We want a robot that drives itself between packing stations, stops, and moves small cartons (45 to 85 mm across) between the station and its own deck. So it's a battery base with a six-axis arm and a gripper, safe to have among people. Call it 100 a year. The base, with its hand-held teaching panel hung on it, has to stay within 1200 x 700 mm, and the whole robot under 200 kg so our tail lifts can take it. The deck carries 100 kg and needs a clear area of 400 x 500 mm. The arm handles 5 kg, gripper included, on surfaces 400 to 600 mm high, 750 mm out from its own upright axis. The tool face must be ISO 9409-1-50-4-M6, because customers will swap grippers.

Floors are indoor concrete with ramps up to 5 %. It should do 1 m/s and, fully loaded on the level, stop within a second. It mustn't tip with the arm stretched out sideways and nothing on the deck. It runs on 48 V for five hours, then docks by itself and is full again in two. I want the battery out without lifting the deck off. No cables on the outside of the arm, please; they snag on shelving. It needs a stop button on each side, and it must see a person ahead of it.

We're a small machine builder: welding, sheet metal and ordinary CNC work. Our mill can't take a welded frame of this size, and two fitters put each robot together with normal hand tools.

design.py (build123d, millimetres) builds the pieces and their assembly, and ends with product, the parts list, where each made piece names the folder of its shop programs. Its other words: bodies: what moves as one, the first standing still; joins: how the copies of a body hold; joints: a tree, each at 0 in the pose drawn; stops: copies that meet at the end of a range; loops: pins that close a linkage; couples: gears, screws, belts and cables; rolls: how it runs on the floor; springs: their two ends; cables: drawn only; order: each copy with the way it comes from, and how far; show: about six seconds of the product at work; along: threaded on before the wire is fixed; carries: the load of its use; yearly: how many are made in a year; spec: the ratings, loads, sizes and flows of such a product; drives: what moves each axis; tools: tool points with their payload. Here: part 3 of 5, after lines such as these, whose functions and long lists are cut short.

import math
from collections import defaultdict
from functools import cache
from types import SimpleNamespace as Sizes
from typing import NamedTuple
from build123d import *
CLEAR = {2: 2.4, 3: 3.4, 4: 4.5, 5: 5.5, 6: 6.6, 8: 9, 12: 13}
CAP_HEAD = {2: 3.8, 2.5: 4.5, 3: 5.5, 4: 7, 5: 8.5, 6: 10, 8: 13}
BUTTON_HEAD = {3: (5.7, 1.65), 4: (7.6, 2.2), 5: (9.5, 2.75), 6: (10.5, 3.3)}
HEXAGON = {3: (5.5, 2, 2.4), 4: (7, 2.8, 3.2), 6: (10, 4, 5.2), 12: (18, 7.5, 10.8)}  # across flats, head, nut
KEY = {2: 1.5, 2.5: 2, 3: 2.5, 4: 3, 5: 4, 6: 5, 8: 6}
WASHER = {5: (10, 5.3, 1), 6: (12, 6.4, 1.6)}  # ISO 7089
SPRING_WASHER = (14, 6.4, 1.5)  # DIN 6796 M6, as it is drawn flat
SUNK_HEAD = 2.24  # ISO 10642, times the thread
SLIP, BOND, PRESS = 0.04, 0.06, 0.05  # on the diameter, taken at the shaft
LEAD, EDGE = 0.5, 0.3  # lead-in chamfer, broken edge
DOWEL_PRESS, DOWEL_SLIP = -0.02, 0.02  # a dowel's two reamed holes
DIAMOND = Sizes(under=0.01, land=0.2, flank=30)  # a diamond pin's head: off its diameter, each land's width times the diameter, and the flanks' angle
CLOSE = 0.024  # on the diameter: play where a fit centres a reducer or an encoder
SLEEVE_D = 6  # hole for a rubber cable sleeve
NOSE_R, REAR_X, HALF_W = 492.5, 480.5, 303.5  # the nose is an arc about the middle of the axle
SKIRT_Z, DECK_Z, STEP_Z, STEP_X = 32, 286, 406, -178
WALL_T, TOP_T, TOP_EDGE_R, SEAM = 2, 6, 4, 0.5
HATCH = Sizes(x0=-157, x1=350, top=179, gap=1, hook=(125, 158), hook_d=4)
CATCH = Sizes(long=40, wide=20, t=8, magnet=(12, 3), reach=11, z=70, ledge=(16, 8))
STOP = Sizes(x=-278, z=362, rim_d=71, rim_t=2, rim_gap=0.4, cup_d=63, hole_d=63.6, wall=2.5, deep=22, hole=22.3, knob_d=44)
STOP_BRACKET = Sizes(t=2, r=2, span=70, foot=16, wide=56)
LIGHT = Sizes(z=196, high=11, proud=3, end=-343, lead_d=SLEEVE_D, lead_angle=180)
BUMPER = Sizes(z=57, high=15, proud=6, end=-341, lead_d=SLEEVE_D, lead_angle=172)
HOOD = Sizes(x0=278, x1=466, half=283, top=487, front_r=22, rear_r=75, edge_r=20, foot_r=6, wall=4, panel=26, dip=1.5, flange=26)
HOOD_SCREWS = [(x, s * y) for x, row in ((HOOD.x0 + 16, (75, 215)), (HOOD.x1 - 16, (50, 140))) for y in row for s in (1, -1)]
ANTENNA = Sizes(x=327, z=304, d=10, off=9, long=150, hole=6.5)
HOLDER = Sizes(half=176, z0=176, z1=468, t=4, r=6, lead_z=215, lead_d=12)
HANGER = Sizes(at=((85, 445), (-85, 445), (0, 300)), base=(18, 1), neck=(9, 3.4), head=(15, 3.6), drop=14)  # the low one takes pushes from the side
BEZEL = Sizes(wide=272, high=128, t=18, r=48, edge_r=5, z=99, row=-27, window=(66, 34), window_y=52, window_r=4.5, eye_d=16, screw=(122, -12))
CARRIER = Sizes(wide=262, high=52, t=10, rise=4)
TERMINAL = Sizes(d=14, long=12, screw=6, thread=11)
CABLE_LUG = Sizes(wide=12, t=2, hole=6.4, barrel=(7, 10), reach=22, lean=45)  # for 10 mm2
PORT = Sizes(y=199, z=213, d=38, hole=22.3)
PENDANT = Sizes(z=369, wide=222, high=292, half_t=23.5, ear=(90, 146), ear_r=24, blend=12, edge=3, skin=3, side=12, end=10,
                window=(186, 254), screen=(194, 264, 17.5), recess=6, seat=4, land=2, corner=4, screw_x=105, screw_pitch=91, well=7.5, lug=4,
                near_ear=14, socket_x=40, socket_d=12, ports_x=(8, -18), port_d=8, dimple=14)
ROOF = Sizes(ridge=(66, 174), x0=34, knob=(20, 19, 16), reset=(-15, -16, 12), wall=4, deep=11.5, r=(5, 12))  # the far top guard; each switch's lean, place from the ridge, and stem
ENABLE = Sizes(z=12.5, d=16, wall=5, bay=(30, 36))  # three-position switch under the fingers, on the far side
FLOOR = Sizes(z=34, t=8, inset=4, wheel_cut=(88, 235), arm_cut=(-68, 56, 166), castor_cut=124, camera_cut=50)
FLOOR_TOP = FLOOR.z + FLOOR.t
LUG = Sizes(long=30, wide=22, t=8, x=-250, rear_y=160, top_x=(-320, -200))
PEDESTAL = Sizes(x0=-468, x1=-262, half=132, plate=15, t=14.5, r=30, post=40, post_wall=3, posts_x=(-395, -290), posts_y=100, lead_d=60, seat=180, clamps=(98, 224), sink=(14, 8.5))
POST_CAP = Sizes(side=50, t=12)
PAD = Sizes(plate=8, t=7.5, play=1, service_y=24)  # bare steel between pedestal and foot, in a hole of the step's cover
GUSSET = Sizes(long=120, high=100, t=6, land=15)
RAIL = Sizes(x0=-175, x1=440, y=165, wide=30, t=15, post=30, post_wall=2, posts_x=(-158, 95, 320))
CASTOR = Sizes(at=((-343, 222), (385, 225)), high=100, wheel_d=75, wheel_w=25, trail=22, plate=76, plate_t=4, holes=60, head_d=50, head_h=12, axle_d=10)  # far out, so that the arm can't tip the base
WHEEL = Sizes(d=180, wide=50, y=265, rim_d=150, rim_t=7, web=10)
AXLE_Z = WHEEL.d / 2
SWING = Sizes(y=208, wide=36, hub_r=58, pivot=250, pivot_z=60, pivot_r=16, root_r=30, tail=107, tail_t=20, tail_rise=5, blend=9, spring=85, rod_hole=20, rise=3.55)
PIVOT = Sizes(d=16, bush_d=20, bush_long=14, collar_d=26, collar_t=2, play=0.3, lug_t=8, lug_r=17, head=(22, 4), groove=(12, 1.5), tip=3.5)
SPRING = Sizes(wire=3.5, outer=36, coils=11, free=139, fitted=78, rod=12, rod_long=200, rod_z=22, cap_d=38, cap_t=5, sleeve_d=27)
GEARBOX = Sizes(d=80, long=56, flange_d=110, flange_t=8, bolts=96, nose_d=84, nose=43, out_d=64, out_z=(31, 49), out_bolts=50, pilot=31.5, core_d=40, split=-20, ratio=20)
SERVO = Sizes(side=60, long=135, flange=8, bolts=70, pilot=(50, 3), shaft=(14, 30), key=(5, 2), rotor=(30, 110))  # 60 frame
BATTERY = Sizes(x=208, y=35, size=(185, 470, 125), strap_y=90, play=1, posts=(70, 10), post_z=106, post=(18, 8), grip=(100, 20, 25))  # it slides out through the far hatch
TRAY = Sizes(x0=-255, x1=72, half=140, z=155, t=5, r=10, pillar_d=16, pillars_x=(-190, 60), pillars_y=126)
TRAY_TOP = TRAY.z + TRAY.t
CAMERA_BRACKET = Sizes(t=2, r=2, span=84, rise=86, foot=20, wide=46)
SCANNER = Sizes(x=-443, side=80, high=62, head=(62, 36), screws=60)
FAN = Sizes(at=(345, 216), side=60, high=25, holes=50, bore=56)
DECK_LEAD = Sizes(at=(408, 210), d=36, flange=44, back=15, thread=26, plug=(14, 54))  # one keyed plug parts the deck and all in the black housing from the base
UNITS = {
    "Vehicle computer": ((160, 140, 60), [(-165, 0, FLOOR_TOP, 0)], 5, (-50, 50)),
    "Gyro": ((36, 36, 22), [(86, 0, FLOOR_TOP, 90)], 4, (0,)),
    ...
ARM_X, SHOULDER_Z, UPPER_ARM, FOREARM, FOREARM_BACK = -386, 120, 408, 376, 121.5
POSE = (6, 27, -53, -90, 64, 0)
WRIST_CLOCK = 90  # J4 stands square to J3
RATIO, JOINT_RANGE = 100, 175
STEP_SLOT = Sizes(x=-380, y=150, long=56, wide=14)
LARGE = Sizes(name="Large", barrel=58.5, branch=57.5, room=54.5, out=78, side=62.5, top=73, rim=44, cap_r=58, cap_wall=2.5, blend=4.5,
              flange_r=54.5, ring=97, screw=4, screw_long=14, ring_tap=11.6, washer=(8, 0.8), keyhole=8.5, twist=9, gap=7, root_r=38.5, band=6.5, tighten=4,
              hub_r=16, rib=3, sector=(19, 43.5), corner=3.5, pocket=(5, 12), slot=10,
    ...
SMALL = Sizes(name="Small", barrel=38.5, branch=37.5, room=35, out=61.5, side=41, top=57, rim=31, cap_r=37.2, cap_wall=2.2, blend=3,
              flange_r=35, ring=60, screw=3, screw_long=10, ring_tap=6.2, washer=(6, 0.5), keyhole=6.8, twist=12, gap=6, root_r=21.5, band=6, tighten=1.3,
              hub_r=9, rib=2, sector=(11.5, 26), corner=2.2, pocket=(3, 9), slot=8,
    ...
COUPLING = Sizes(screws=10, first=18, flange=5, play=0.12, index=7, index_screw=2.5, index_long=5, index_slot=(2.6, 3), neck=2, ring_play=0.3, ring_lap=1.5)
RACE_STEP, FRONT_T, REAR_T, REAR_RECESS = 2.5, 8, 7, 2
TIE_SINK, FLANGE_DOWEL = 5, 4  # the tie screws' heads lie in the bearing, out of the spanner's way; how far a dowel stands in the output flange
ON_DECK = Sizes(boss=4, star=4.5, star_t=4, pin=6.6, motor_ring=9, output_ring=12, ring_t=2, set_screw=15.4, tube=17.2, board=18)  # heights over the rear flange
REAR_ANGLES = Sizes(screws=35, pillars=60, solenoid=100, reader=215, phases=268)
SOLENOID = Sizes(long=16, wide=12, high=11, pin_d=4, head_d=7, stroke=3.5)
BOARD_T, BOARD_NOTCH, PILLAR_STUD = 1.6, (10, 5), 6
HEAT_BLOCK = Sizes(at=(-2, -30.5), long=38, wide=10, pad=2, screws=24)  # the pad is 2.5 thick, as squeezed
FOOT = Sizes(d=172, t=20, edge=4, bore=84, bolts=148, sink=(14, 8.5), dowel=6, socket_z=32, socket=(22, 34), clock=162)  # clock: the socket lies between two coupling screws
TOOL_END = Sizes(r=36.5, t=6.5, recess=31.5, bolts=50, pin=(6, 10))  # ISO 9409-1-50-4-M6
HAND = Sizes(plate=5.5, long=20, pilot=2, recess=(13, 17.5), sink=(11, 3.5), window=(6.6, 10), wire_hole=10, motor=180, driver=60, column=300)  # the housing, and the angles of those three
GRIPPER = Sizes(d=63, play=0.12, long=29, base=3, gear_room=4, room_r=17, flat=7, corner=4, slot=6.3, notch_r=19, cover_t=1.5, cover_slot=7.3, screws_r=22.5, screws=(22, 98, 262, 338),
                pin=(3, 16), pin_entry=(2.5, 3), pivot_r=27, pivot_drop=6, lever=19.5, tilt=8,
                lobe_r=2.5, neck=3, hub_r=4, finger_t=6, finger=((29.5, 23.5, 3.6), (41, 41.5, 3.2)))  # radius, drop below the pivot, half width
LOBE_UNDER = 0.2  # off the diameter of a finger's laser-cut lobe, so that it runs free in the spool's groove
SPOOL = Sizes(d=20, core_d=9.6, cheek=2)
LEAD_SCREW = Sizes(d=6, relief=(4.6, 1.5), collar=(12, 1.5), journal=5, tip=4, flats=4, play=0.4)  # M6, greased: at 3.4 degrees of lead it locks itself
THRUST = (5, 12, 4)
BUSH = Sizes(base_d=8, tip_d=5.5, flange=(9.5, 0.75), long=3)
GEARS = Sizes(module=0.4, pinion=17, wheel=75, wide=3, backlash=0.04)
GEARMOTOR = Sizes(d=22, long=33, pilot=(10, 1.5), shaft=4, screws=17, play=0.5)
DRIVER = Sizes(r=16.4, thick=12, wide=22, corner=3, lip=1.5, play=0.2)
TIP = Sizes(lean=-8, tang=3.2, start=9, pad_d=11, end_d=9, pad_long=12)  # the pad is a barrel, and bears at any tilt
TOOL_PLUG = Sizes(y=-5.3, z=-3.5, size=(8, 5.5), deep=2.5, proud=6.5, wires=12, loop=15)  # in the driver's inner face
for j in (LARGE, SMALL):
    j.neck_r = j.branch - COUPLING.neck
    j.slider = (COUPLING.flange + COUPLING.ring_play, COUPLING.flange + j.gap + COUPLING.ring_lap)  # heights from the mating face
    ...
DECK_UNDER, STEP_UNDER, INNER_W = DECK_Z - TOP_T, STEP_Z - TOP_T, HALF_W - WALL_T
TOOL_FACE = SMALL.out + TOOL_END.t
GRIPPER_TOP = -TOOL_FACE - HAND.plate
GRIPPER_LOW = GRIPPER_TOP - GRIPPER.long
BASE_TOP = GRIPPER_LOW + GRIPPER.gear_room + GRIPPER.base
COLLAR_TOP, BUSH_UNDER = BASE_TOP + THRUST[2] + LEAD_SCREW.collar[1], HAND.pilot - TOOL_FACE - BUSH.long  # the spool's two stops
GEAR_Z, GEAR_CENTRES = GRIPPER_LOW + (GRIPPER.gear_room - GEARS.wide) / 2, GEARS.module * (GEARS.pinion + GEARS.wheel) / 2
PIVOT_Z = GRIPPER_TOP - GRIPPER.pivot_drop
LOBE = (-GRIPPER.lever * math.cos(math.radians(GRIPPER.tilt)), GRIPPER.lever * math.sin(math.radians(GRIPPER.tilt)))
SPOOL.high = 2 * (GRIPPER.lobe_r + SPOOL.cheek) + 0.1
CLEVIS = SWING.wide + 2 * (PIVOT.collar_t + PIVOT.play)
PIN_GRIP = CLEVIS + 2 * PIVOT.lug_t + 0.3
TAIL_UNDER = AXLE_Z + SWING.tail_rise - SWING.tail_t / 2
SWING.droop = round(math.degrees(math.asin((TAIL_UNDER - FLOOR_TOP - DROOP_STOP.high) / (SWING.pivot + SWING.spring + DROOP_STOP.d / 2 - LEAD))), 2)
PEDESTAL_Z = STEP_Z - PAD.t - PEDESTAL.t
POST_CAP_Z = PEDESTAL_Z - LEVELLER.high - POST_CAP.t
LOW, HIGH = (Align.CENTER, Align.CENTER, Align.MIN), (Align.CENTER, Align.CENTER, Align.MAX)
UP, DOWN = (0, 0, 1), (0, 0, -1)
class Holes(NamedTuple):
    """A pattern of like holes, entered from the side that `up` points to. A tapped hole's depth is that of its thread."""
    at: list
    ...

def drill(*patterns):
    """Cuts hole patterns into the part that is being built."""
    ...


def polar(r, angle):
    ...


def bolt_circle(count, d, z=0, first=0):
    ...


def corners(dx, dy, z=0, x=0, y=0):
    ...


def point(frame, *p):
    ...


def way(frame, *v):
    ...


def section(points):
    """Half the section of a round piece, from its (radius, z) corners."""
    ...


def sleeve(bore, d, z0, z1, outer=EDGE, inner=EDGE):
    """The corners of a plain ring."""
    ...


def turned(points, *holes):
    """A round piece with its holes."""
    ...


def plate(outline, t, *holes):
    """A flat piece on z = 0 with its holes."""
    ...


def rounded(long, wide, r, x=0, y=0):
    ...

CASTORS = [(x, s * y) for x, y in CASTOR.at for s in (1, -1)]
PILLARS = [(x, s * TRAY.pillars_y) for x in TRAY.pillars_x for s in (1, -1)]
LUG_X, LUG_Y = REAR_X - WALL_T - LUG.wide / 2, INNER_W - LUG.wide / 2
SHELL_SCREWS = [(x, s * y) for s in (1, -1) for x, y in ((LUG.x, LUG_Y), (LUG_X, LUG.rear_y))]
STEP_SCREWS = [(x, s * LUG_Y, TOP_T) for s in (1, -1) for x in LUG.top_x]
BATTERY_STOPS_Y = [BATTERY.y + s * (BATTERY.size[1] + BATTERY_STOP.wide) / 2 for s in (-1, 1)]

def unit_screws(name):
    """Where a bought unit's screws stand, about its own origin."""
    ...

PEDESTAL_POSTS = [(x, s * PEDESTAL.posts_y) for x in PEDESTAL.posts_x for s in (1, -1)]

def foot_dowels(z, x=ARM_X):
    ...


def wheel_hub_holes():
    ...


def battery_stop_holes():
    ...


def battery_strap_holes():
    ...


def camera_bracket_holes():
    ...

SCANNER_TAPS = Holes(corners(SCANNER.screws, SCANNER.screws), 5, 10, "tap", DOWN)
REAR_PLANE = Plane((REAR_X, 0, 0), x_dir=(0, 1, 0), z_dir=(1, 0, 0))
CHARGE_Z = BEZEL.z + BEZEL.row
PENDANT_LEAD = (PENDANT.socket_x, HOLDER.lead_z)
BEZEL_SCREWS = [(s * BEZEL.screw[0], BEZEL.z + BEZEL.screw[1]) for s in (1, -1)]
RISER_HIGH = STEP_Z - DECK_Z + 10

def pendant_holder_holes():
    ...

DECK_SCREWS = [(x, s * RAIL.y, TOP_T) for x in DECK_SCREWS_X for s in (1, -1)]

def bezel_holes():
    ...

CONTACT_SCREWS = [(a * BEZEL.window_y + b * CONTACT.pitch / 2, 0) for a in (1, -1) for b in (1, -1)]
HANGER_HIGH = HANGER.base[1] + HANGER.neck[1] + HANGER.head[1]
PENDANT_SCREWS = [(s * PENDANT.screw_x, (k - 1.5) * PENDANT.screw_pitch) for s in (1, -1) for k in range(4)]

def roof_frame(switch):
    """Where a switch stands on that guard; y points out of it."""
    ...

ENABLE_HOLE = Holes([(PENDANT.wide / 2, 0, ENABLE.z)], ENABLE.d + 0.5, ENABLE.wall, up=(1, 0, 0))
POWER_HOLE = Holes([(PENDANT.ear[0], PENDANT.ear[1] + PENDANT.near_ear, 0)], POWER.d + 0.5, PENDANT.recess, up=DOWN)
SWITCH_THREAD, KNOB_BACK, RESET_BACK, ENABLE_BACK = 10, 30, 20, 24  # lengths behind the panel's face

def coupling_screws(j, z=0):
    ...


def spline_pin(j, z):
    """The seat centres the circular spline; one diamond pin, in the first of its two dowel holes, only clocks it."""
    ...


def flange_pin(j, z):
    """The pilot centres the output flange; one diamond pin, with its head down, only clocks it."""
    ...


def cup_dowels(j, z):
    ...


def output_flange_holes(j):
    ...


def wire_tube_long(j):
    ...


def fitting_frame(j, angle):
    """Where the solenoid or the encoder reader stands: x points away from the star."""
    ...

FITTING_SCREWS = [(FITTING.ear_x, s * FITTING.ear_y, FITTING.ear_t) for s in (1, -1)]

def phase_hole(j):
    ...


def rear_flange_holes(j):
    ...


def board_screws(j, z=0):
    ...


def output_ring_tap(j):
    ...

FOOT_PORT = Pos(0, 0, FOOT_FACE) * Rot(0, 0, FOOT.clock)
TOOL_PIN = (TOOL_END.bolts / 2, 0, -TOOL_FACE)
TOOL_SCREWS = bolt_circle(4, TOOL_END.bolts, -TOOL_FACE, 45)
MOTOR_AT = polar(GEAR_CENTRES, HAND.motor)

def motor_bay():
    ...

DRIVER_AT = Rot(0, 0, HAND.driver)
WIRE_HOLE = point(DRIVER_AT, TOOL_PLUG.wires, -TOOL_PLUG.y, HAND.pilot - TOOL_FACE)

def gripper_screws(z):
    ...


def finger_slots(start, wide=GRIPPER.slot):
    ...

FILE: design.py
def gripper_housing_profile():
    """A cup with a pilot for the tool face; the fingers' levers rise into the recess in its floor."""
    h, r, bore, pilot = HAND, TOOL_END.r, GRIPPER.d / 2, (TOOL_END.recess - SLIP) / 2
    low, top, floor = -TOOL_FACE - h.long, h.pilot - TOOL_FACE, BUSH_UNDER + BUSH.flange[1]
    return [(bore, low, LEAD), (r, low, 1.5), (r, -TOOL_FACE, EDGE), (pilot, -TOOL_FACE), (pilot, top, LEAD), (0, top), (0, floor), (h.recess[0], floor), (h.recess[1], GRIPPER_TOP), (bore, GRIPPER_TOP)]


def gripper_housing_holes():
    h, under = HAND, lambda points: [(x, y, GRIPPER_TOP) for x, y, _ in points]
    return [Holes(under(TOOL_SCREWS), CLEAR[6], h.plate, up=DOWN, counterbore=h.sink), Holes(gripper_screws(GRIPPER_TOP), 3, h.plate, "tap", DOWN),
            Holes([TOOL_PIN], TOOL_END.pin[0] + DOWEL_SLIP, h.plate, "ream"), Holes([(0, 0, h.pilot - TOOL_FACE)], BUSH.tip_d, BUSH.long, "ream")]


def wire_hole():
    with BuildSketch() as hole:
        with Locations(WIRE_HOLE[:2]):
            Circle(HAND.wire_hole / 2)
    return hole.sketch


def housing_windows():
    return finger_slots(GRIPPER.pivot_r, HAND.window[0])


def make_gripper_housing():
    h = HAND
    with BuildPart() as cup:
        revolve(section(gripper_housing_profile()), Axis.Z)
        for opening in (motor_bay(), wire_hole()):
            extrude(Pos(0, 0, GRIPPER_TOP) * opening, h.plate + h.pilot, dir=UP, mode=Mode.SUBTRACT)
        extrude(Pos(0, 0, -TOOL_FACE - h.long) * housing_windows(), h.window[1], dir=UP, mode=Mode.SUBTRACT)
        drill(*gripper_housing_holes())
    return cup.part


def gripper_body_profile():
    g, r, under = GRIPPER, (GRIPPER.d - GRIPPER.play) / 2, GRIPPER_LOW + GRIPPER.gear_room
    return [(0, under), (g.room_r, under), (g.room_r, GRIPPER_LOW), (r, GRIPPER_LOW, EDGE), (r, GRIPPER_TOP, LEAD), (0, GRIPPER_TOP)]


def spool_room():
    """Its flat, on the column, guides the spool."""
    g = GRIPPER
    with BuildSketch() as room:
        Circle(g.room_r)
        with Locations(Rot(0, 0, HAND.column) * Pos(g.flat + 0.1, 0)):
            Rectangle(g.room_r, 2 * g.room_r, align=(Align.MIN, Align.CENTER), mode=Mode.SUBTRACT)
        fillet([v for v in room.vertices() if Vector(v).dot(Vector(polar(1, HAND.column))) > g.flat], g.corner)
    return room.sketch


def driver_outline(play=0):
    d = DRIVER
    return rounded(d.thick + play, d.wide + play, d.corner + play / 2, d.r + (d.thick - play) / 2)


def driver_mouth():
    """Opens the driver's pocket to the room, but for a lip on each side."""
    d = DRIVER
    return rounded(d.thick + d.corner, d.wide - 2 * d.lip, d.corner + 0.5, d.r - d.corner / 2)


def pin_entries():
    """A flat beside each slot, on which the drill starts and the pin is pressed in."""
    g = GRIPPER
    with BuildSketch() as flats:
        with Locations(*[Rot(0, 0, 120 * k) * Pos(g.pivot_r - g.pin_entry[0], g.pin[1] / 2) for k in range(3)]):
            RectangleRounded(g.pin[1], g.pin[1], 1.6, align=Align.MIN)
    return flats.sketch


def gripper_body_rooms():
    """Each with its floor."""
    g = GRIPPER
    return {"room for the spool": (spool_room(), BASE_TOP), "motor bay": (motor_bay(), BASE_TOP), "driver pocket": (DRIVER_AT * driver_outline(DRIVER.play), GRIPPER_LOW),
            "driver mouth": (DRIVER_AT * driver_mouth(), BASE_TOP), "finger slot": (finger_slots(g.flat / 2), BASE_TOP), "finger notch": (finger_slots(g.notch_r), GRIPPER_LOW),
            "flat for the pin": (pin_entries(), PIVOT_Z - g.pin_entry[1])}


def motor_screws(z):
    return [(MOTOR_AT[0], s * GEARMOTOR.screws / 2, z) for s in (1, -1)]


def gripper_body_holes():
    g, under = GRIPPER, GRIPPER_LOW + GRIPPER.gear_room
    through = g.pin[1] / 2 + math.sqrt((g.d / 2) ** 2 - (g.pivot_r - g.pin[0] / 2) ** 2)
    return [Holes(gripper_screws(GRIPPER_LOW), CLEAR[3], g.long, up=DOWN), Holes(motor_screws(under), CLEAR[2], g.base, up=DOWN),
            Holes([(0, 0, under)], BUSH.base_d, g.base, "ream", DOWN), Holes([(*MOTOR_AT, under)], GEARMOTOR.pilot[0], g.base, "ream", DOWN),
            *[Holes([point(turn, g.pivot_r, g.pin[1] / 2, PIVOT_Z)], g.pin[0] + DOWEL_PRESS, through, "ream", way(turn, 0, 1, 0)) for turn in (Rot(0, 0, 120 * k) for k in range(3))]]


def make_gripper_body():
    with BuildPart() as body:
        revolve(section(gripper_body_profile()), Axis.Z)
        for room, floor in gripper_body_rooms().values():
            extrude(Pos(0, 0, floor) * room, GRIPPER.long, dir=UP, mode=Mode.SUBTRACT)
        extrude(Pos(0, 0, GRIPPER_LOW) * motor_bay(), GRIPPER.gear_room, dir=UP, mode=Mode.SUBTRACT)
        drill(*gripper_body_holes())
    return body.part


def make_gripper_cover():
    g = GRIPPER
    with BuildPart() as cover:
        with BuildSketch():
            Circle(g.d / 2)
            add(finger_slots(g.notch_r, g.cover_slot), mode=Mode.SUBTRACT)
        extrude(amount=g.cover_t)
        drill(Holes(gripper_screws(g.cover_t), CLEAR[3], g.cover_t))
    return cover.part


TIP_AT = Pos(GRIPPER.finger[-1][0] - GRIPPER.pivot_r, -GRIPPER.finger[-1][1]) * Rot(0, 0, TIP.lean)


def finger_outline():
    """About its pivot: x points outward, y up."""
    g = GRIPPER
    knuckles = [(*LOBE, g.neck / 2), (0, 0, g.hub_r)] + [(r - g.pivot_r, -drop, half) for r, drop, half in g.finger]
    knuckles.append((*point(TIP_AT, 0, g.lobe_r + 0.5 - TIP.start)[:2], g.lobe_r + 0.3))
    with BuildSketch() as shape:
        for (x0, y0, r0), (x1, y1, r1) in zip(knuckles, knuckles[1:]):
            along, flare = math.degrees(math.atan2(y1 - y0, x1 - x0)), math.degrees(math.acos((r0 - r1) / math.hypot(x1 - x0, y1 - y0)))
            Polygon(*[Vector(x, y) + Vector(polar(r, along + s * flare)) for x, y, r, s in ((x0, y0, r0, -1), (x1, y1, r1, -1), (x1, y1, r1, 1), (x0, y0, r0, 1))], align=None)
        for x, y, r in knuckles[1:] + [(*LOBE, g.lobe_r - LOBE_UNDER / 2)]:
            with Locations((x, y)):
                Circle(r)
        with Locations(TIP_AT):
            Rectangle(TIP.tang, TIP.start + TIP.pad_long, align=(Align.CENTER, Align.MAX))
        fillet(shape.vertices().sort_by_distance((-g.hub_r, -g.hub_r))[0], g.lobe_r)
    return shape.sketch


def make_finger_pad():
    t, half = TIP, TIP.pad_long / 2
    with BuildPart() as pad:
        with BuildSketch(Plane.XZ):
            with BuildLine():
                ThreePointArc((t.end_d / 2, -half), (t.pad_d / 2, 0), (t.end_d / 2, half))
                Polyline((t.end_d / 2, half), (0, half), (0, -half), (t.end_d / 2, -half))
            make_face()
        revolve(axis=Axis.Z)
        Box(t.tang, GRIPPER.finger_t, t.pad_long, mode=Mode.SUBTRACT)
    return pad.part


def finger_holes():
    return [Holes([(0, 0, GRIPPER.finger_t)], GRIPPER.pin[0] + 0.03, GRIPPER.finger_t, "ream")]


def make_finger():
    return plate(finger_outline(), GRIPPER.finger_t, *finger_holes())


SPOOL_TAP = Holes([(0, 0, SPOOL.high)], LEAD_SCREW.d, SPOOL.high, "tap")


def finger_spool_profile():
    s, r = SPOOL, SPOOL.d / 2
    return [(0, 0), (r, 0), (r, s.cheek), (s.core_d / 2, s.cheek), (s.core_d / 2, s.high - s.cheek), (r, s.high - s.cheek), (r, s.high), (0, s.high)]


def spool_outline():
    """A lobe for each finger, and a flat between each two."""
    with BuildSketch() as shape:
        RegularPolygon(GRIPPER.flat, 3, major_radius=False)
        Circle(SPOOL.d / 2, mode=Mode.INTERSECT)
    return shape.sketch


def make_finger_spool():
    """The lead screw's nut."""
    with BuildPart() as spool:
        revolve(section(finger_spool_profile()), Axis.Z)
        extrude(spool_outline(), SPOOL.high, dir=UP, mode=Mode.INTERSECT)
        drill(SPOOL_TAP)
    return spool.part


LEAD_THREAD = (COLLAR_TOP + LEAD_SCREW.relief[1], BUSH_UNDER - LEAD_SCREW.play)


def lead_screw_profile():
    s, (z0, z1), top = LEAD_SCREW, LEAD_THREAD, LEAD_THREAD[1] + BUSH.long
    journal, collar, relief, tip, under = (s.journal - SLIP) / 2, s.collar[0] / 2, s.relief[0] / 2, (s.tip - SLIP) / 2, COLLAR_TOP - s.collar[1]
    return [(0, GEAR_Z), (journal, GEAR_Z), (journal, under), (collar, under), (collar, COLLAR_TOP), (relief, COLLAR_TOP), (relief, z0), (s.d / 2, z0), (s.d / 2, z1, LEAD),
            (tip, z1), (tip, top, EDGE), (0, top)]


def hexagon(flats):
    with BuildSketch() as shape:
        RegularPolygon(flats / 2, 6, major_radius=False)
    return shape.sketch


def make_lead_screw():
    """A hexagon on its end carries the gear."""
    s = LEAD_SCREW
    with BuildPart() as spindle:
        revolve(section(lead_screw_profile()), Axis.Z)
        with BuildSketch(Plane.XY.offset(GEAR_Z)):
            Circle(s.journal)
            add(hexagon(s.flats - SLIP), mode=Mode.SUBTRACT)
        extrude(amount=GEARS.wide, mode=Mode.SUBTRACT)
    return spindle.part


def gear_radii(teeth):
    """Root, pitch and tip."""
    return [GEARS.module * (teeth / 2 + k) for k in (-1.25, 0, 1)]


def gear_outline(teeth):
    """Involute teeth of 20 degrees; the first points along x."""
    root, pitch, tip = gear_radii(teeth)
    base = pitch * math.cos(math.radians(20))
    involute = lambda r: math.tan(math.acos(min(base / r, 1))) - math.acos(min(base / r, 1))
    flank = lambda r, s: polar(r, s * math.degrees((math.pi * GEARS.module - GEARS.backlash) / (4 * pitch) + involute(pitch) - involute(r)))
    start = max(root, base)
    with BuildSketch() as tooth:
        with BuildLine():
            for s in (1, -1):
                ThreePointArc(flank(start, s), flank(pitch, s), flank(tip, s))
            ThreePointArc(flank(tip, 1), (tip, 0), flank(tip, -1))
            Polyline(flank(start, 1), (root / 2, 0), flank(start, -1))
        make_face()
    with BuildSketch() as shape:
        Circle(root)
        with PolarLocations(0, teeth):
            add(tooth.sketch)
    return shape.sketch


def make_gripper_gear():
    with BuildPart() as wheel:
        with BuildSketch():
            add(gear_outline(GEARS.wheel))
            add(hexagon(LEAD_SCREW.flats), mode=Mode.SUBTRACT)
        extrude(amount=GEARS.wide)
    return wheel.part


# ---------------------------------------------------------------- its bought parts
GEARMOTOR_TAPS = Holes([(0, s * GEARMOTOR.screws / 2, 0) for s in (1, -1)], 2, 4, "tap", DOWN)


def make_gripper_motor():
    """A flat motor behind a one-stage gearhead; its front face is z = 0."""
    m = GEARMOTOR
    r, pilot, bore = m.d / 2, (m.pilot[0] - CLOSE) / 2, m.shaft / 2 + 0.03
    return turned([(bore, -m.pilot[1]), (pilot, -m.pilot[1], EDGE), (pilot, 0), (r, 0, EDGE), (r, m.long, LEAD), (0, m.long), (0, 9.1), (m.shaft + 0.1, 9.1), (m.shaft + 0.1, 5.9), (bore, 5.9)], GEARMOTOR_TAPS)


def make_gripper_pinion():
    """On the gearhead's output shaft."""
    m, low = GEARMOTOR, GEAR_Z - BASE_TOP - 0.2
    with BuildPart() as pinion:
        revolve(section([(0, low), (m.shaft / 2, low), (m.shaft / 2, 6), (m.shaft, 6), (m.shaft, 9), (0, 9)]), Axis.Z)
        extrude(Pos(0, 0, low) * gear_outline(GEARS.pinion), GEARS.wide + 0.4, dir=UP)
    return pinion.part


TOOL_SOCKET = Location(Plane((DRIVER.r + TOOL_PLUG.deep, TOOL_PLUG.y, GRIPPER_TOP + TOOL_PLUG.z), x_dir=(0, -1, 0), z_dir=(-1, 0, 0)))


def tool_plug_outline(tight=0):
    """One bevelled corner keys it."""
    with BuildSketch() as shape:
        Rectangle(*[v + tight for v in TOOL_PLUG.size])
        chamfer(shape.vertices().group_by(Axis.X)[-1].sort_by(Axis.Y)[-1], 1.5)
    return shape.sketch


def make_gripper_driver():
    with BuildPart() as case:
        extrude(Pos(0, 0, GRIPPER_LOW) * driver_outline(), GRIPPER.long - DRIVER.play, dir=UP)
        extrude(TOOL_SOCKET * tool_plug_outline(), TOOL_PLUG.deep, dir=(-1, 0, 0), mode=Mode.SUBTRACT)
    return case.part


def make_tool_plug():
    return plate(tool_plug_outline(PRESS), TOOL_PLUG.deep + TOOL_PLUG.proud)


def thrust_race(play):
    """One washer of the thrust bearing, with its half of the balls."""
    bore, d, high = THRUST
    return turned(sleeve(bore + play, d, 0, high / 2, 0.2, 0.2))


def make_base_bush():
    return turned(sleeve(LEAD_SCREW.journal, BUSH.base_d + PRESS, 0, BUSH.long))


def make_tip_bush():
    (d, t), bore, r = BUSH.flange, LEAD_SCREW.tip / 2, (BUSH.tip_d + PRESS) / 2
    return turned([(bore, 0), (d / 2, 0), (d / 2, t), (r, t), (r, BUSH.long, EDGE), (bore, BUSH.long)])


# ================================================================ standard parts
def screw(standard, d, long):
    with BuildPart() as piece:
        Cylinder(d / 2, long, align=HIGH)
        if standard == "ISO4026":
            with BuildSketch():
                RegularPolygon(d / 4, 6, major_radius=False)
            extrude(amount=-0.4 * d, mode=Mode.SUBTRACT)
        elif standard == "TAPPING":
            Cylinder(0.94 * d, 0.83 * d, align=LOW)
        else:
            top = {"ISO4762": d, "ISO7380": BUTTON_HEAD.get(d, (0, 0))[1], "ISO10642": 0}[standard]
            if standard == "ISO4762":
                Cylinder(CAP_HEAD[d] / 2, d, align=LOW)
            elif standard == "ISO7380":
                revolve(section([(0, 0), (BUTTON_HEAD[d][0] / 2, 0), (BUTTON_HEAD[d][0] / 2, top / 5), (0.75 * d, 0.7 * top), (0.42 * d, top), (0, top)]), Axis.Z)
            else:
                Cone(d / 2, SUNK_HEAD * d / 2, (SUNK_HEAD - 1) * d / 2, align=HIGH)
            with BuildSketch(Plane.XY.offset(top)):
                RegularPolygon(KEY[d] / (2 if standard == "ISO4762" else 2.5), 6, major_radius=False)
            extrude(amount=-0.4 * d, mode=Mode.SUBTRACT)
    return piece.part


def coupling_screw(j):
    """ISO 10644: its hard washer is captive, and spreads the clamp over both edges of the keyhole."""
    (washer, t), (flats, head, _) = j.washer, HEXAGON[j.screw]
    with BuildPart() as piece:
        Cylinder(j.screw / 2, j.screw_long - t, align=HIGH)
        Cylinder(washer / 2, t, align=LOW)
        with BuildSketch(Plane.XY.offset(t)):
            RegularPolygon(flats / 2, 6, major_radius=False)
        extrude(amount=head)
    return piece.part


def nut(d):
    with BuildPart() as piece:
        with BuildSketch():
            RegularPolygon(HEXAGON[d][0] / 2, 6, major_radius=False)
            Circle(d / 2, mode=Mode.SUBTRACT)
        extrude(amount=HEXAGON[d][2])
    return piece.part


def pin(d, long):
    return turned(sleeve(0, d, 0, long))


def diamond_pin(d, long):
    """Its round shank lies under z = 0. Its head bears along y on two lands, and is relieved along x."""
    r, slope = (d - DIAMOND.under) / 2, math.tan(math.radians(DIAMOND.flank))
    land = DIAMOND.land * d / 2
    tip = math.sqrt(r ** 2 - land ** 2) + land / slope
    with BuildPart() as piece:
        revolve(section([(0, -long / 2), (d / 2, -long / 2, EDGE), (d / 2, 0), (r, 0), (r, long / 2, LEAD), (0, long / 2)]), Axis.Z)
        with BuildSketch():
            Circle(d)
            Polygon((tip * slope, 0), (0, tip), (-tip * slope, 0), (0, -tip), align=None, mode=Mode.SUBTRACT)
        extrude(amount=long / 2, mode=Mode.SUBTRACT)
    return piece.part


def washer(d, bore, t):
    return turned(sleeve(bore, d, 0, t, 0, 0))


def make_lead_grommet():
    r = HOLDER.lead_d / 2
    return turned([(r / 2, -HOLDER.t - WALL_T), (r + 0.15, -HOLDER.t - WALL_T, EDGE), (r + 0.15, 0), (r + 2, 0), (r + 2, 0.8), (r / 2, 0.8)])


def make_cable_sleeve():
    return turned(sleeve(SLEEVE_D - 1.6, SLEEVE_D + 0.3, REAR_RECESS - REAR_T, 0))


def make_pivot_clip():
    with BuildPart() as clip:
        with BuildSketch():
            Circle(11.5)
            Circle(PIVOT.groove[0] / 2, mode=Mode.SUBTRACT)
            Rectangle(23, 10, align=(Align.MIN, Align.CENTER), mode=Mode.SUBTRACT)
        extrude(amount=1.3)
    return clip.part


def make_spring_rod():
    return turned(sleeve(0, SPRING.rod, -SPRING.rod_long, 0, 1))


def make_hatch_magnet():
    return pin(*CATCH.magnet)


def make_hood_insert():
    return turned(sleeve(4, 5, -HOOD.wall, 0, 0, 0))


# ================================================================ where each copy goes, on which body, and in which order
PLACES, BODIES, SCREWS = defaultdict(list), defaultdict(list, frame=[]), {}
ORDER, JOINS, JOINTS, COUPLES, DRIVES, STOPS, LOOPS, SPRINGS = ([] for _ in range(8))
SCREW_NAMES = {"ISO4762": "Cap screw M", "ISO7380": "Button screw M", "ISO10642": "Countersunk screw M", "ISO4026": "Set screw M", "TAPPING": "Tapping screw "}
WORLD = Location()


def place(piece, at, body):
    PLACES[piece].append(at)
    BODIES[body].append(f"{piece}-{len(PLACES[piece])}")
    return BODIES[body][-1]


def facing(origin, z, x=(1, 0, 0)):
    return Location(Plane(origin, x_dir=x, z_dir=z))


def join(how, first, *others):
    JOINS.extend([other, first, how] for other in others)


def hinge(name, on, moves, at, axis, **more):
    JOINTS.append(dict(name=name, type="hinge", on=on, moves=moves, at=at, axis=axis, **more))


class Group:
    """What is built aside before it goes on; the group without a name is the product itself."""

    def __init__(self, name=None, body="frame"):
        self.name, self.body, self.steps = name, body, [] if name else ORDER

    def step(self, copies, side=None, travel=60, **how):
        self.steps.append({"put": list(copies), **({"from": side, "travel": travel} if side else {}), **how})

    def fit(self, piece, at, side=None, travel=60, body=None, **how):
        copy = place(piece, at, body or self.body)
        self.step([copy], side, travel, **how)
        return copy

    def fit_all(self, piece, places, side, travel=60, body=None):
        copies = [place(piece, at, body or self.body) for at in places]
        self.step(copies, side, travel)
        return copies

    def screw(self, standard, d, long, frame, points, up=UP, body=None, travel=0):
        name = f"{SCREW_NAMES[standard]}{d}x{long}"
        SCREWS[name] = f"{standard} {'M' * (standard != 'TAPPING')}{d}x{long}"
        return self.fit_all(name, [frame * Location(Plane(p, z_dir=up)) for p in points], way(frame, *up), travel or long + 2, body)

    def unit(self, name):
        _, places, screw, _ = UNITS[name]
        for x, y, z, turn in places:
            self.fit(name, at := Pos(x, y, z) * Rot(0, 0, turn), UP, 150)
            self.screw("ISO4762", screw, 8, at, unit_screws(name))

    def take(self, group, side=None, travel=200, **how):
        ORDER.append({"group": group.name, "steps": group.steps})
        self.step(["@" + group.name], side, travel, **how)


robot = Group()

# ---------------------------------------------------------------- the welded chassis (MIG fillets), the arm's seat and the castors
floor = robot.fit("Floor", Pos(0, 0, FLOOR.z))
legs = robot.fit_all("Pedestal post", [Pos(x, y, FLOOR_TOP) for x, y in PEDESTAL_POSTS], UP)
join("weld", floor, *legs)
for leg, lid in zip(legs, robot.fit_all("Post cap", [Pos(x, y, POST_CAP_Z) for x, y in PEDESTAL_POSTS], UP)):
    join("weld", leg, lid)
for s, leg in zip((1, -1), legs[2:]):
    join("weld", robot.fit("Gusset", facing((PEDESTAL.posts_x[1] + PEDESTAL.post / 2, s * PEDESTAL.posts_y + GUSSET.t / 2, FLOOR_TOP), (0, -1, 0)), (1, 0, 0)), floor, leg)
join("weld", floor, *robot.fit_all("Castor bridge", [Pos(x, y, FLOOR_TOP) for x, y in CASTORS], UP))
for s in (1, -1):
    join("weld", floor, *robot.fit_all("Pivot lug", [facing((-SWING.pivot, s * SWING.y + y, SWING.pivot_z), (0, -1, 0)) for y in (CLEVIS / 2 + PIVOT.lug_t, -CLEVIS / 2)], UP))
    posts = robot.fit_all("Deck post", [Pos(x, s * RAIL.y, FLOOR_TOP) for x in RAIL.posts_x], UP)
    join("weld", floor, *posts)
    join("weld", robot.fit("Deck rail", Pos(0, s * RAIL.y, DECK_UNDER - RAIL.t), UP), *posts)
robot.fit_all("Levelling element", [Pos(x, y, POST_CAP_Z + POST_CAP.t) for x, y in PEDESTAL_POSTS], UP, 20)  # set until the top lies level on all four
pedestal = robot.fit("Pedestal top", Pos(0, 0, PEDESTAL_Z), UP)
robot.screw("ISO4762", 8, 45, Pos(0, 0, PEDESTAL_Z + PEDESTAL.plate - PEDESTAL.sink[1]), PEDESTAL_POSTS)
CASTOR_WHEELS = []
for k, (x, y) in enumerate(CASTORS, 1):
    at, fork, wheel = Pos(x, y, CASTOR.high) * Rot(0, 0, 180), f"castor {k} swivel", f"castor {k} wheel"
    axle = point(at, CASTOR.trail, 0, CASTOR.wheel_d / 2 - CASTOR.high)
    parts = [place("Castor plate", at, "frame"), place("Castor fork", at, fork), place("Castor wheel", facing(axle, (0, 1, 0)), wheel)]
    robot.step(parts, DOWN, 110)
    robot.screw("ISO7380", 6, 10, at, corners(CASTOR.holes, CASTOR.holes, -CASTOR.plate_t), DOWN)
    hinge(fork, "frame", fork, point(at, 0, 0, 0), UP)
    hinge(wheel, fork, wheel, axle, (0, -1, 0))
    CASTOR_WHEELS.append([wheel, parts[2]])

# ---------------------------------------------------------------- the two sprung wheel drives
DRIVE_WHEELS = []
for s, side in ((-1, "left"), (1, "right")):
    swing, wheel, motor = f"{side} swing arm", f"{side} wheel", f"{side} wheel motor"
    at, out, back = facing((0, s * (SWING.y + SWING.wide / 2), AXLE_Z), (0, s, 0)), (0, s, 0), (0, -s, 0)
    drive = Group(f"{side} drive", swing)
    pivot = facing((-SWING.pivot, s * (SWING.y + SWING.wide / 2), SWING.pivot_z), out)
    arm = drive.fit("Swing arm", facing((0, s * SWING.y + SWING.wide / 2, AXLE_Z), (0, -1, 0)))
    join("press", arm, drive.fit("Pivot bush", pivot, out, 20), drive.fit("Pivot bush", pivot * Pos(0, 0, -SWING.wide) * Rot(180, 0, 0), back, 20))
    case, output, pinion = place("Gearbox case", at, swing), place("Gearbox output", at, wheel), place("Gearbox input", at, motor)
    drive.step([case, output, pinion], out)
    drive.screw("ISO4762", 6, 20, at, bolt_circle(6, GEARBOX.bolts, GEARBOX.flange_t, 30))
    servo = [place("Servo case", at * Pos(0, 0, -GEARBOX.long), swing), place("Servo rotor", at * Pos(0, 0, -GEARBOX.long), motor)]
    drive.step(servo, back, 40)
    drive.screw("ISO4762", 5, 16, at, bolt_circle(4, SERVO.bolts, -GEARBOX.long - SERVO.flange, 45), DOWN)
    hub = drive.fit("Wheel hub", at, out, body=wheel)
    tyre = drive.fit("Tyre", at, out, body=wheel)
    join("glue", hub, tyre)
    drive.screw("ISO4762", 6, 20, at, wheel_hub_holes()[0].at, body=wheel)
    rod, seat = Pos(SWING.spring, s * SWING.y), TAIL_UNDER + SWING.tail_t
    stop = robot.fit("Droop stop", rod * Pos(0, 0, FLOOR_TOP), UP, 20)
    robot.take(drive, UP, 80)
    head = pivot * Pos(0, 0, (CLEVIS - SWING.wide) / 2 + PIVOT.lug_t)
    robot.fit("Pivot pin", head, out, 70)
    robot.fit("Pivot clip", head * Pos(0, 0, -PIN_GRIP - 1.4), (-1, 0, 0), 25)
    robot.fit("Spring rod", rod * Pos(0, 0, SPRING.rod_z + SPRING.rod_long), UP, SPRING.rod_long)
    robot.fit("Nut M12", rod * Pos(0, 0, FLOOR.z) * Rot(180, 0, 0), DOWN, 15)
    spring = robot.fit("Drive spring", rod * Pos(0, 0, seat), UP, 110)
    spring_cap = robot.fit("Spring cap", rod * Pos(0, 0, seat + SPRING.fitted), UP, 100)
    for k in range(2):  # they set the spring's preload and lock each other
        robot.fit("Nut M12", rod * Pos(0, 0, seat + SPRING.fitted + SPRING.cap_t + k * HEXAGON[12][2]), UP, 35)
    hinge(swing, "frame", swing, (-SWING.pivot, s * SWING.y, SWING.pivot_z), (0, -1, 0), range=[-SWING.droop, SWING.rise])  # over a dip the wheel drops as far as its stop
    STOPS += [dict(joint=swing, at=-SWING.droop, between=[arm, stop]), dict(joint=swing, at=SWING.rise, between=[arm, spring_cap])]
    SPRINGS.append({"copy": spring, "from": ["frame", point(rod, 0, 0, seat + SPRING.fitted)], "to": [swing, point(rod, 0, 0, seat)]})
    hinge(wheel, swing, wheel, (0, s * WHEEL.y, AXLE_Z), (0, -1, 0))
    hinge(motor, swing, motor, point(at, 0, 0, -GEARBOX.long), (0, -1, 0))
    COUPLES.append(dict(follows=motor, drive=wheel, ratio=GEARBOX.ratio, between=[pinion, output], unit=True))
    DRIVES.append(dict(joint=wheel, by=servo, rated=23, peak=68, speed=800, brake=True))  # 1.27 N m x 20 x 0.92; 1.25 m/s
    DRIVE_WHEELS.append([wheel, tyre])

# ---------------------------------------------------------------- sensors, battery and electrical tray
robot.fit("Laser scanner", Pos(SCANNER.x, 0, FLOOR_TOP), (-1, 0, 0), 100)
robot.screw("ISO7380", 5, 16, Pos(SCANNER.x, 0, FLOOR.z), SCANNER_TAPS.at, DOWN)
eye = Group("floor camera")
eye.fit("Camera bracket", Pos(0, 0, FLOOR_TOP))
eye.fit("Floor camera", Pos(0, 0, FLOOR_TOP + CAMERA_BRACKET.rise), DOWN, 90)
eye.screw("ISO4762", 4, 8, Pos(0, 0, FLOOR_TOP), camera_bracket_holes()[0].at[2:])
robot.take(eye, UP, 120)
robot.screw("ISO4762", 4, 8, Pos(0, 0, FLOOR_TOP), camera_bracket_holes()[0].at[:2])
for name in ("Vehicle computer", "Gyro", "Isolator", "Main fuse", "Brake release", "Pendant reel"):
    robot.unit(name)
for s in (1, -1):
    hoop, at = Group(f"battery hoop {2 - (s > 0)}"), Pos(BATTERY.x, BATTERY.y + s * BATTERY.strap_y, FLOOR_TOP)
    join("glue", hoop.fit("Battery strap", at), hoop.fit("Battery pad", at * Pos(0, 0, BATTERY.size[2]), DOWN, 130))
    robot.take(hoop, UP, 30)
    robot.screw("ISO4762", 6, 10, at, battery_strap_holes()[0].at)


def battery_stop(y):
    robot.fit("Battery stop", at := Pos(BATTERY.x, y, FLOOR_TOP), UP, 20)
    robot.screw("ISO4762", 6, 20, at, battery_stop_holes()[0].at)


battery_stop(BATTERY_STOPS_Y[0])
robot.fit_all("Tray pillar", [Pos(x, y, FLOOR_TOP) for x, y in PILLARS], UP)
robot.screw("ISO7380", 6, 20, Pos(0, 0, FLOOR.z), PILLARS, DOWN)
tray = Group("electrical tray")
tray.fit("Tray", Pos(0, 0, TRAY.z))
for name in ("Wheel amplifier", "Converter 12 V", "Converter 24 V", "Contactor", "Charge relay", "Distribution block", "Safety controller"):
    tray.unit(name)
robot.take(tray, UP, 250)
robot.screw("ISO7380", 6, 16, Pos(0, 0, TRAY_TOP), PILLARS)

# ---------------------------------------------------------------- the welded shell (TIG, ground flush outside) with its fittings
REAR = Location(REAR_PLANE)
BEHIND, AHEAD = (1, 0, 0), (-1, 0, 0)
shell = Group("shell")
wall = shell.fit("Shell wall", WORLD)
join("weld", wall, shell.fit("Riser", facing((STEP_X - WALL_T, 0, STEP_UNDER - RISER_HIGH / 2), BEHIND, (0, 1, 0)), UP, 150), holder := shell.fit("Pendant holder", REAR, BEHIND))
CATCHES = []

for s in (1, -1):
    inward = (0, -s, 0)
    join("weld", wall, *shell.fit_all("Shell lug", [Pos(LUG.x, s * LUG_Y, FLOOR_TOP)] + [Pos(x, s * LUG_Y, STEP_UNDER - LUG.t) for x in LUG.top_x], inward),
         shell.fit("Shell lug", Pos(LUG_X, s * LUG.rear_y, FLOOR_TOP) * Rot(0, 0, 90), AHEAD))
    seats = [facing((x, s * (INNER_W - CATCH.t), z), (0, s, 0), along)
             for x, z, along in ((HATCH.x0, CATCH.z, BEHIND), (HATCH.x1, CATCH.z, AHEAD), ((HATCH.x0 + HATCH.x1) / 2, HATCH.top, DOWN))]
    CATCHES.append(list(zip(seats, shell.fit_all("Hatch catch", seats, inward))))
    join("weld", wall, *[copy for _, copy in CATCHES[-1]], shell.fit("Stop bracket", facing((STOP.x, s * INNER_W, STOP.z), inward), inward))
MAGNETS = []
for s, catches in zip((1, -1), CATCHES):
    out, at = (0, s, 0), facing((STOP.x, s * HALF_W, STOP.z), (0, s, 0))
    MAGNETS.append(shell.fit_all("Hatch magnet", [seat * Pos(CATCH.reach, 0, CATCH.t - CATCH.magnet[1]) for seat, _ in catches], out, 10))
    JOINS += [[magnet, catch, "glue"] for magnet, (_, catch) in zip(MAGNETS[-1], catches)]
    shell.fit("Stop cup", at, out, 30)
    shell.fit("Stop button", at * Pos(0, 0, -STOP.deep), out, 80)
    shell.fit("Panel nut", at * Pos(0, 0, -STOP.deep - STOP.wall - STOP_BRACKET.t) * Rot(180, 0, 0), (0, -s, 0), 50)
for strip in (LIGHT, BUMPER):
    out = (*polar(1, strip.lead_angle), 0)
    join("press", wall, shell.fit("Cable sleeve", facing((*polar(NOSE_R, strip.lead_angle), strip.z), out, UP), out, 10))
join("glue", wall, shell.fit("Light strip", Pos(0, 0, LIGHT.z), AHEAD), shell.fit("Bumper strip", Pos(0, 0, BUMPER.z), AHEAD))
shell.fit("Charge socket", REAR * Pos(PORT.y, PORT.z), BEHIND, 40)
shell.fit("Panel nut", REAR * Pos(PORT.y, PORT.z, -WALL_T) * Rot(180, 0, 0), AHEAD, 35)
contacts, at = Group("charging contacts"), REAR * Pos(0, CHARGE_Z, -WALL_T)
contacts.fit("Contact carrier", at * Pos(0, 0, -CARRIER.t))
contacts.fit_all("Charge contact", [at * Pos(s * BEZEL.window_y, 0) for s in (1, -1)], BEHIND)
contacts.fit_all("Washer M5", [at * Pos(x, y, -CARRIER.t - WASHER[5][2]) for x, y in CONTACT_SCREWS], AHEAD, 10)
contacts.screw("ISO4762", 5, 16, at * Pos(0, 0, -CARRIER.t - WASHER[5][2]), CONTACT_SCREWS, DOWN)
CHARGE_LUGS = {s: at * Pos(s * BEZEL.window_y, 0, -TERMINAL.long) * Rot(0, 0, 90 - s * CABLE_LUG.lean) * Rot(180, 0, 0) for s in (1, -1)}
for lug in CHARGE_LUGS.values():
    contacts.fit("Cable lug", lug, AHEAD, 10)
    contacts.fit("Spring washer M6", lug * Pos(0, 0, CABLE_LUG.t), AHEAD, 10)
    contacts.screw("ISO4762", TERMINAL.screw, 12, lug, [(0, 0, CABLE_LUG.t + SPRING_WASHER[2])])
contacts.fit("Docking sensor", at, BEHIND, 25)
shell.take(contacts, AHEAD, 40)
shell.fit("Charge bezel", REAR * Pos(0, BEZEL.z), BEHIND)
seat, behind = REAR * Pos(0, 0, BEZEL.t - bezel_holes()[0].counterbore[1]), REAR * Pos(0, 0, -WALL_T - CARRIER.t - WASHER[6][2])
shell.fit_all("Washer M6", [seat * Pos(*p) for p in BEZEL_SCREWS], BEHIND, 15)
shell.screw("ISO4762", 6, 35, seat * Pos(0, 0, WASHER[6][2]), BEZEL_SCREWS)
shell.fit_all("Washer M6", [behind * Pos(*p) for p in BEZEL_SCREWS], AHEAD, 15)
shell.fit_all("Nut M6", [behind * Pos(*p) * Rot(180, 0, 0) for p in BEZEL_SCREWS], AHEAD, 15)
join("press", holder, shell.fit("Lead grommet", REAR * Pos(*PENDANT_LEAD, HOLDER.t), BEHIND, 10))
robot.take(shell, UP, 400)
robot.screw("ISO7380", 6, 16, Pos(0, 0, FLOOR.z), SHELL_SCREWS, DOWN)
robot.fit("Battery", Pos(BATTERY.x, BATTERY.y, FLOOR_TOP), (0, 1, 0), 530)
battery_stop(BATTERY_STOPS_Y[1])

# ---------------------------------------------------------------- deck with the black housing, step top, hatches and pendant
hood = Group("black housing")
cover = hood.fit("Hood", Pos(0, 0, DECK_Z))
join("press", cover, *hood.fit_all("Hood insert", [Pos(x, y, DECK_Z) * Rot(180, 0, 0) for x, y in HOOD_SCREWS], DOWN, 10))  # knurled and set hot
for s in (1, -1):
    hood.fit("Antenna", at := facing((ANTENNA.x, s * HOOD.half, ANTENNA.z), (0, s, 0), (-s, 0, 0)), (0, s, 0), 15)
    hood.fit("Antenna nut", at * Pos(0, 0, -HOOD.wall) * Rot(180, 0, 0), path=[(0, -s * 50, 0), (0, 0, -60)])
deck = Group("deck")
deck.fit("Deck", Pos(0, 0, DECK_UNDER))
deck.fit("Deck socket", Pos(*DECK_LEAD.at, DECK_Z), UP, 40)
deck.fit("Panel nut M36", Pos(*DECK_LEAD.at, DECK_UNDER) * Rot(180, 0, 0), DOWN, 30)
deck.unit("Arm controller")
deck.unit("Radio")
deck.fit("Fan", Pos(*FAN.at, DECK_Z), UP)
deck.screw("ISO4762", 4, 30, Pos(*FAN.at, DECK_Z), corners(FAN.holes, FAN.holes, FAN.high))
deck.take(hood, UP, 150)
deck.screw("ISO7380", 4, 10, Pos(0, 0, DECK_UNDER), HOOD_SCREWS, DOWN)
deck.fit("Deck plug", Pos(*DECK_LEAD.at, DECK_Z), DOWN, 20)  # on the end of the base's harness, just before the deck is lowered
robot.take(deck, UP, 220)
robot.screw("ISO10642", 6, 20, Pos(0, 0, DECK_UNDER), DECK_SCREWS)
join("press", pedestal, *robot.fit_all("Dowel 6x30", [Pos(*p) for p in foot_dowels(PEDESTAL_Z)], UP, 20))
pad, FOOT_AT = Group("foot pad"), Pos(ARM_X, 0, STEP_Z)
join("press", pad.fit("Foot pad", FOOT_AT * Pos(0, 0, -PAD.t)), pad.fit("Cable sleeve", FOOT_AT * Pos(0, PAD.service_y), UP, 10))
pad.fit("Arm socket", FOOT_AT, UP, 30)
pad.fit("Panel nut", FOOT_AT * Pos(0, 0, -PAD.t) * Rot(180, 0, 0), DOWN, 25)
robot.take(pad, UP, 40)
step_top = robot.fit("Step top", Pos(0, 0, STEP_UNDER), UP)
robot.screw("ISO10642", 6, 16, Pos(0, 0, STEP_UNDER), STEP_SCREWS)
join("press", step_top, robot.fit("Slot grommet", Pos(STEP_SLOT.x, STEP_SLOT.y, STEP_Z), UP, 10))
for s, magnets in zip((1, -1), MAGNETS):
    door = Group(f"hatch {2 - (s > 0)}")
    panel = door.fit("Hatch", facing((0, s * (HALF_W - WALL_T / 2) + WALL_T / 2, 0), (0, -1, 0)))
    ledges = [Pos(x, s * (INNER_W - CATCH.ledge[1] / 2), CATCH.z + CATCH.wide / 2) for x in (HATCH.x0 + CATCH.reach, HATCH.x1 - CATCH.reach)]
    join("weld", panel, *door.fit_all("Hatch ledge", ledges, (0, -s, 0), 10))
    robot.take(door, (0, s, 0), 30)
    join("magnet", panel, *magnets)
STUDS = robot.fit_all("Hanger stud", [REAR * Pos(*p) for p in pendant_holder_holes()[0].at], BEHIND)
robot.screw("ISO4762", 4, 12, REAR * Pos(0, 0, HANGER_HIGH), pendant_holder_holes()[0].at)
pendant = Group("pendant")
PENDANT_AT = REAR * Pos(0, PENDANT.z, HOLDER.t + HANGER.base[1])
face = PENDANT_AT * Pos(0, 0, 2 * PENDANT.half_t) * Rot(0, 180, 0)
pendant.fit("Pendant front", face)
KNOB_AT, RESET_AT = (PENDANT_AT * roof_frame(switch) * Pos(0, 0, PENDANT.half_t) * Rot(-90, 0, 0) for switch in (ROOF.knob, ROOF.reset))
ENABLE_AT = PENDANT_AT * facing(ENABLE_HOLE.at[0], ENABLE_HOLE.up, (0, 1, 0))
inlet_at = lambda x: PENDANT_AT * Pos(x, -PENDANT.high / 2, PENDANT.half_t) * Rot(90, 0, 0)
pendant.fit("Pendant knob", KNOB_AT, AHEAD, 30)
pendant.fit("Panel nut M16", KNOB_AT * Pos(0, 0, -ROOF.wall) * Rot(180, 0, 0), way(KNOB_AT, *DOWN), KNOB_BACK)
pendant.fit("Reset button", RESET_AT, AHEAD, 30)
POWER_AT = face * Pos(*POWER_HOLE.at[0]) * Rot(180, 0, 0)
pendant.fit("Power button", POWER_AT, BEHIND, 30)
pendant.fit("Panel nut M16", POWER_AT * Pos(0, 0, -PENDANT.recess) * Rot(180, 0, 0), AHEAD, 30)
pendant.fit("Pendant screen", face * Pos(0, 0, PENDANT.recess), AHEAD, 30)
pendant.fit("Pendant socket", inlet_at(PENDANT.socket_x), AHEAD, 30)
pendant.fit_all("Pendant port", [inlet_at(x) for x in PENDANT.ports_x], AHEAD, 30)
rear_half = Group("pendant back")
join("rests", rear_half.fit("Pendant back", PENDANT_AT), *STUDS)
rear_half.fit("Panel nut M16", ENABLE_AT * Pos(0, 0, -ENABLE.wall) * Rot(180, 0, 0), BEHIND, 30)
rear_half.fit("Enabling switch", ENABLE_AT, way(ENABLE_AT), 30)
pendant.take(rear_half, AHEAD, 30)
pendant.screw("TAPPING", 3.5, 16, PENDANT_AT * Pos(0, 0, PENDANT.half_t - PENDANT.lug), PENDANT_SCREWS, DOWN)
robot.take(pendant, path=[(0, 0, HANGER.drop), (30, 0, 0)])

# ---------------------------------------------------------------- the arm's frames: CASE[n] is a module's housing, OUTPUT[n] what its reducer turns
SIZE = {n: LARGE if n <= 3 else SMALL for n in range(1, 7)}
OUTPUT, CASE = {1: FOOT_AT * FOOT_PORT * Pos(0, 0, LARGE.out)}, {}
CASE[1] = OUTPUT[1] * Rot(0, 0, POSE[0] - FOOT.clock)
OUTPUT[2] = CASE[1] * LARGE.port * Pos(0, 0, LARGE.out)
CASE[2] = OUTPUT[2] * Rot(0, 0, -POSE[1])
CASE[3] = CASE[2] * Pos(UPPER_ARM, 0, 0) * Rot(0, 0, 180)
OUTPUT[3] = CASE[3] * Rot(0, 0, 180 - POSE[2])
ELBOW_AT = OUTPUT[3] * Pos(0, 0, -FOREARM_BACK)
CASE[4] = ELBOW_AT * Pos(FOREARM, 0, 0) * Rot(WRIST_CLOCK, 0, 0) * Rot(0, 0, 180)
for n in (4, 5, 6):
    OUTPUT[n] = CASE[n] * Rot(0, 0, POSE[n - 1])
    CASE[n + 1] = OUTPUT[n] * Pos(0, 0, -SMALL.out) * SMALL.port.inverse()
LINKS = ["frame", "shoulder", "upper arm", "forearm", "wrist 1", "wrist 2", "tool"]
CASE_BODY = {n: LINKS[n if n <= 2 else n - 1] for n in SIZE}
OUTPUT_BODY = {n: LINKS[n - 1 if n <= 2 else n] for n in SIZE}


def coupling_bolts(group, j, port):
    group.fit_all(f"Hex screw M{j.screw}x{j.screw_long}", [port * Pos(*p) for p in coupling_screws(j, COUPLING.flange)], way(port), j.screw_long + 2)


def gap_cover(group, j, flange):
    group.fit(f"{j.name} slider ring", flange, way(flange, *DOWN), 20)


def module(n):
    """Builds joint n aside, all but its cap."""
    j, at, out, spins, driven = SIZE[n], CASE[n], OUTPUT[n], f"J{n} rotor", OUTPUT_BODY[n]
    up, down, size = way(at), way(at, *DOWN), j.name + " "
    on_deck = lambda frame, z: frame * Pos(0, 0, j.deck + z)
    m = Group(f"J{n} module", CASE_BODY[n])
    shell = m.fit(size + "housing", at)
    dowel, long = "Dowel {}x{}".format(*j.dowel), j.dowel[1]
    join("press", shell, m.fit("Diamond pin {}x{}".format(*j.dowel), at * spline_pin(j, j.spline_z), up, 100))  # its lands face along the bolt circle

    gear = Group(f"J{n} output bearing", driven)
    race = place(size + "bearing inner", out, driven)
    gear.step([place(size + "bearing outer", at, m.body), race])
    join("press", race, gear.fit("Diamond pin {}x{}".format(*j.dowel), out * flange_pin(j, j.end - RACE_STEP + long / 2 - FLANGE_DOWEL), down, 15),
         *gear.fit_all(dowel, [out * Pos(*p) for p in cup_dowels(j, j.cup_z + j.cup_boss[1] - long)], up, 15))
    cup = gear.fit(size + "flexspline", out, up, 20)
    gear.screw("ISO4762", *j.cup_screw, out, bolt_circle(6, j.cup_bolts, j.cup_z + j.cup_boss[1], 30))
    m.take(gear, down, 60)
    m.fit(size + "circular spline", at, up, 100)

    # Both ball bearings, by their inner rings, and the tolerance ring are pressed on while the shaft's other end stands on the anvil. The flanges slide over the outer rings afterwards.
    core = Group(f"J{n} rotor", spins)
    shaft = core.fit(size + "rotor shaft", at)
    front_ball, rear_ball = ([place(size + "ball outer", at * Pos(0, 0, z), m.body), place(size + "ball inner", at * Pos(0, 0, z), spins)] for z in (j.front_top - j.ball[2], j.rear_ball_z))
    core.step(front_ball, down, 30)
    magnets = core.fit(size + "rotor", at, up, 50)
    core.step(rear_ball, up, 20)
    slip_ring = core.fit(size + "tolerance ring", on_deck(at, ON_DECK.star), up, 15)
    join("press", shaft, front_ball[1], rear_ball[1])
    nose = Group(f"J{n} front flange", m.body)
    front = nose.fit(size + "front flange", at)
    join("press", front, nose.fit(size + "shaft seal", at * Pos(0, 0, j.front_z + 1), up, 20))
    core.take(nose, down, 30)
    join("glue", front, front_ball[0])
    wave = core.fit(size + "wave generator", at, down, 20)
    join("glue", shaft, wave)
    seat = at * Pos(0, 0, j.shaft_top - j.tube_ball[2])  # this sealed bearing centres the wire tube, and keeps the reducer's grease from encoders and brake
    core.step(pair := [place(size + "tube bearing outer", seat, spins), place(size + "tube bearing inner", seat, driven)], up, 15)
    join("glue", shaft, pair[0])
    m.take(core, up, 100)
    m.screw("ISO4762", *j.tie, at, bolt_circle(j.ties, j.bolts, j.end + TIE_SINK), DOWN)
    coils = m.fit(size + "stator", at, up, 70)
    join("glue", shell, coils)

    back = Group(f"J{n} rear flange", m.body)
    rear = back.fit(size + "rear flange", at)
    join("glue", rear, rear_ball[0])
    join("press", rear, back.fit("Cable sleeve", at * Pos(*phase_hole(j), j.deck), up, 10))
    if j is LARGE:
        sink = back.fit("Heat block", on_deck(at, 0), up, 20)
        back.screw("ISO10642", 3, 12, at, rear_flange_holes(j)[-1].at, DOWN)
        join("glue", sink, back.fit("Gap pad", on_deck(at, ON_DECK.board - HEAT_BLOCK.pad), up, 10))
    m.take(back, up, 50)
    m.screw("ISO4762", 3, 12, at, bolt_circle(3, j.flange_bolts, j.deck, REAR_ANGLES.screws))
    join("press", slip_ring, shaft, m.fit(size + "brake star", on_deck(at, ON_DECK.star), up, 15, spins))
    join("glue", shaft, magnets)
    join("glue", shaft, m.fit(size + "motor encoder ring", on_deck(at, ON_DECK.motor_ring), up, 15, spins))

    gap_cover(m, j, at * Pos(0, 0, -j.out))
    face, output = out * Pos(0, 0, -j.out), Group(f"J{n} output flange", driven)
    flange = output.fit(size + "output flange", face)
    tube = output.fit(size + "wire tube", face, up, 20)
    join("glue", tube, flange, output.fit(size + "wire guard", face * Rot(180, 0, 0), down, 15), output.fit(size + "wire guard", on_deck(out, ON_DECK.tube), up, 15))
    m.take(output, down, wire_tube_long(j) + 5)
    m.screw("ISO10642", *j.out_screw, face, output_flange_holes(j)[0].at, DOWN, driven)
    # With its set screw loose the ring comes off, flange and tube draw out, and the reducer's screws are free. The joint's zero is stored when the arm is calibrated.
    m.fit(size + "output encoder ring", ring := on_deck(at, ON_DECK.output_ring) * Rot(0, 0, 180), up, 15, driven)
    m.screw("ISO4026", 2.5, 3, ring, output_ring_tap(j).at, output_ring_tap(j).up, driven)

    brake = at * fitting_frame(j, REAR_ANGLES.solenoid)
    pair = [place("Brake solenoid", brake, m.body), place("Brake pin", brake * Location(Plane((0, 0, ON_DECK.pin), z_dir=(1, 0, 0))), f"J{n} brake pin")]
    m.step(pair, path=[way(brake, 2, 0, 0), way(brake, 0, 0, 40)])
    m.screw("ISO4762", 3, 6, brake, FITTING_SCREWS)
    m.fit("Encoder reader", reader := at * fitting_frame(j, REAR_ANGLES.reader), up, 40)
    m.screw("ISO4762", 3, 6, reader, FITTING_SCREWS)
    m.fit_all("Board pillar", [at * Pos(*p) for p in board_screws(j, j.deck)], up, 10)
    m.fit(size + "drive board", at * Pos(0, 0, j.board_z), up, 30)
    m.fit_all(size + "cap pillar", [at * Pos(*p) for p in board_screws(j, j.board_z + BOARD_T)], up, 10)
    coupling_bolts(m, j, at * j.port)

    turns = -1 if n in (2, 3) else 1  # J2 and J3 count against their module's own axis
    hinge(f"J{n}", LINKS[n - 1], LINKS[n], point(at, 0, 0, j.end), way(at, 0, 0, turns), range=[-JOINT_RANGE - POSE[n - 1], JOINT_RANGE - POSE[n - 1]])
    hinge(spins, m.body, spins, point(at, 0, 0, 0), way(at, 0, 0, turns))
    COUPLES.append(dict(follows=spins, drive=f"J{n}", ratio=RATIO if n <= 2 else -RATIO, between=[wave, cup], unit=True))
    DRIVES.append(dict(joint=f"J{n}", by=[coils, magnets], rated=j.torque[0], peak=j.torque[1], speed=j.speed, brake=True))
    JOINTS.append(dict(name=f"J{n} brake pin", type="slide", on=m.body, moves=f"J{n} brake pin", at=point(brake, 0, 0, ON_DECK.pin), axis=way(brake, -1, 0, 0), range=[0, SOLENOID.stroke],
                       holds_by=pair))  # the coil holds the pin back and its own spring drives it between the star's teeth
    STOPS.extend(dict(joint=f"J{n} brake pin", at=end, between=pair) for end in (0, SOLENOID.stroke))
    return m
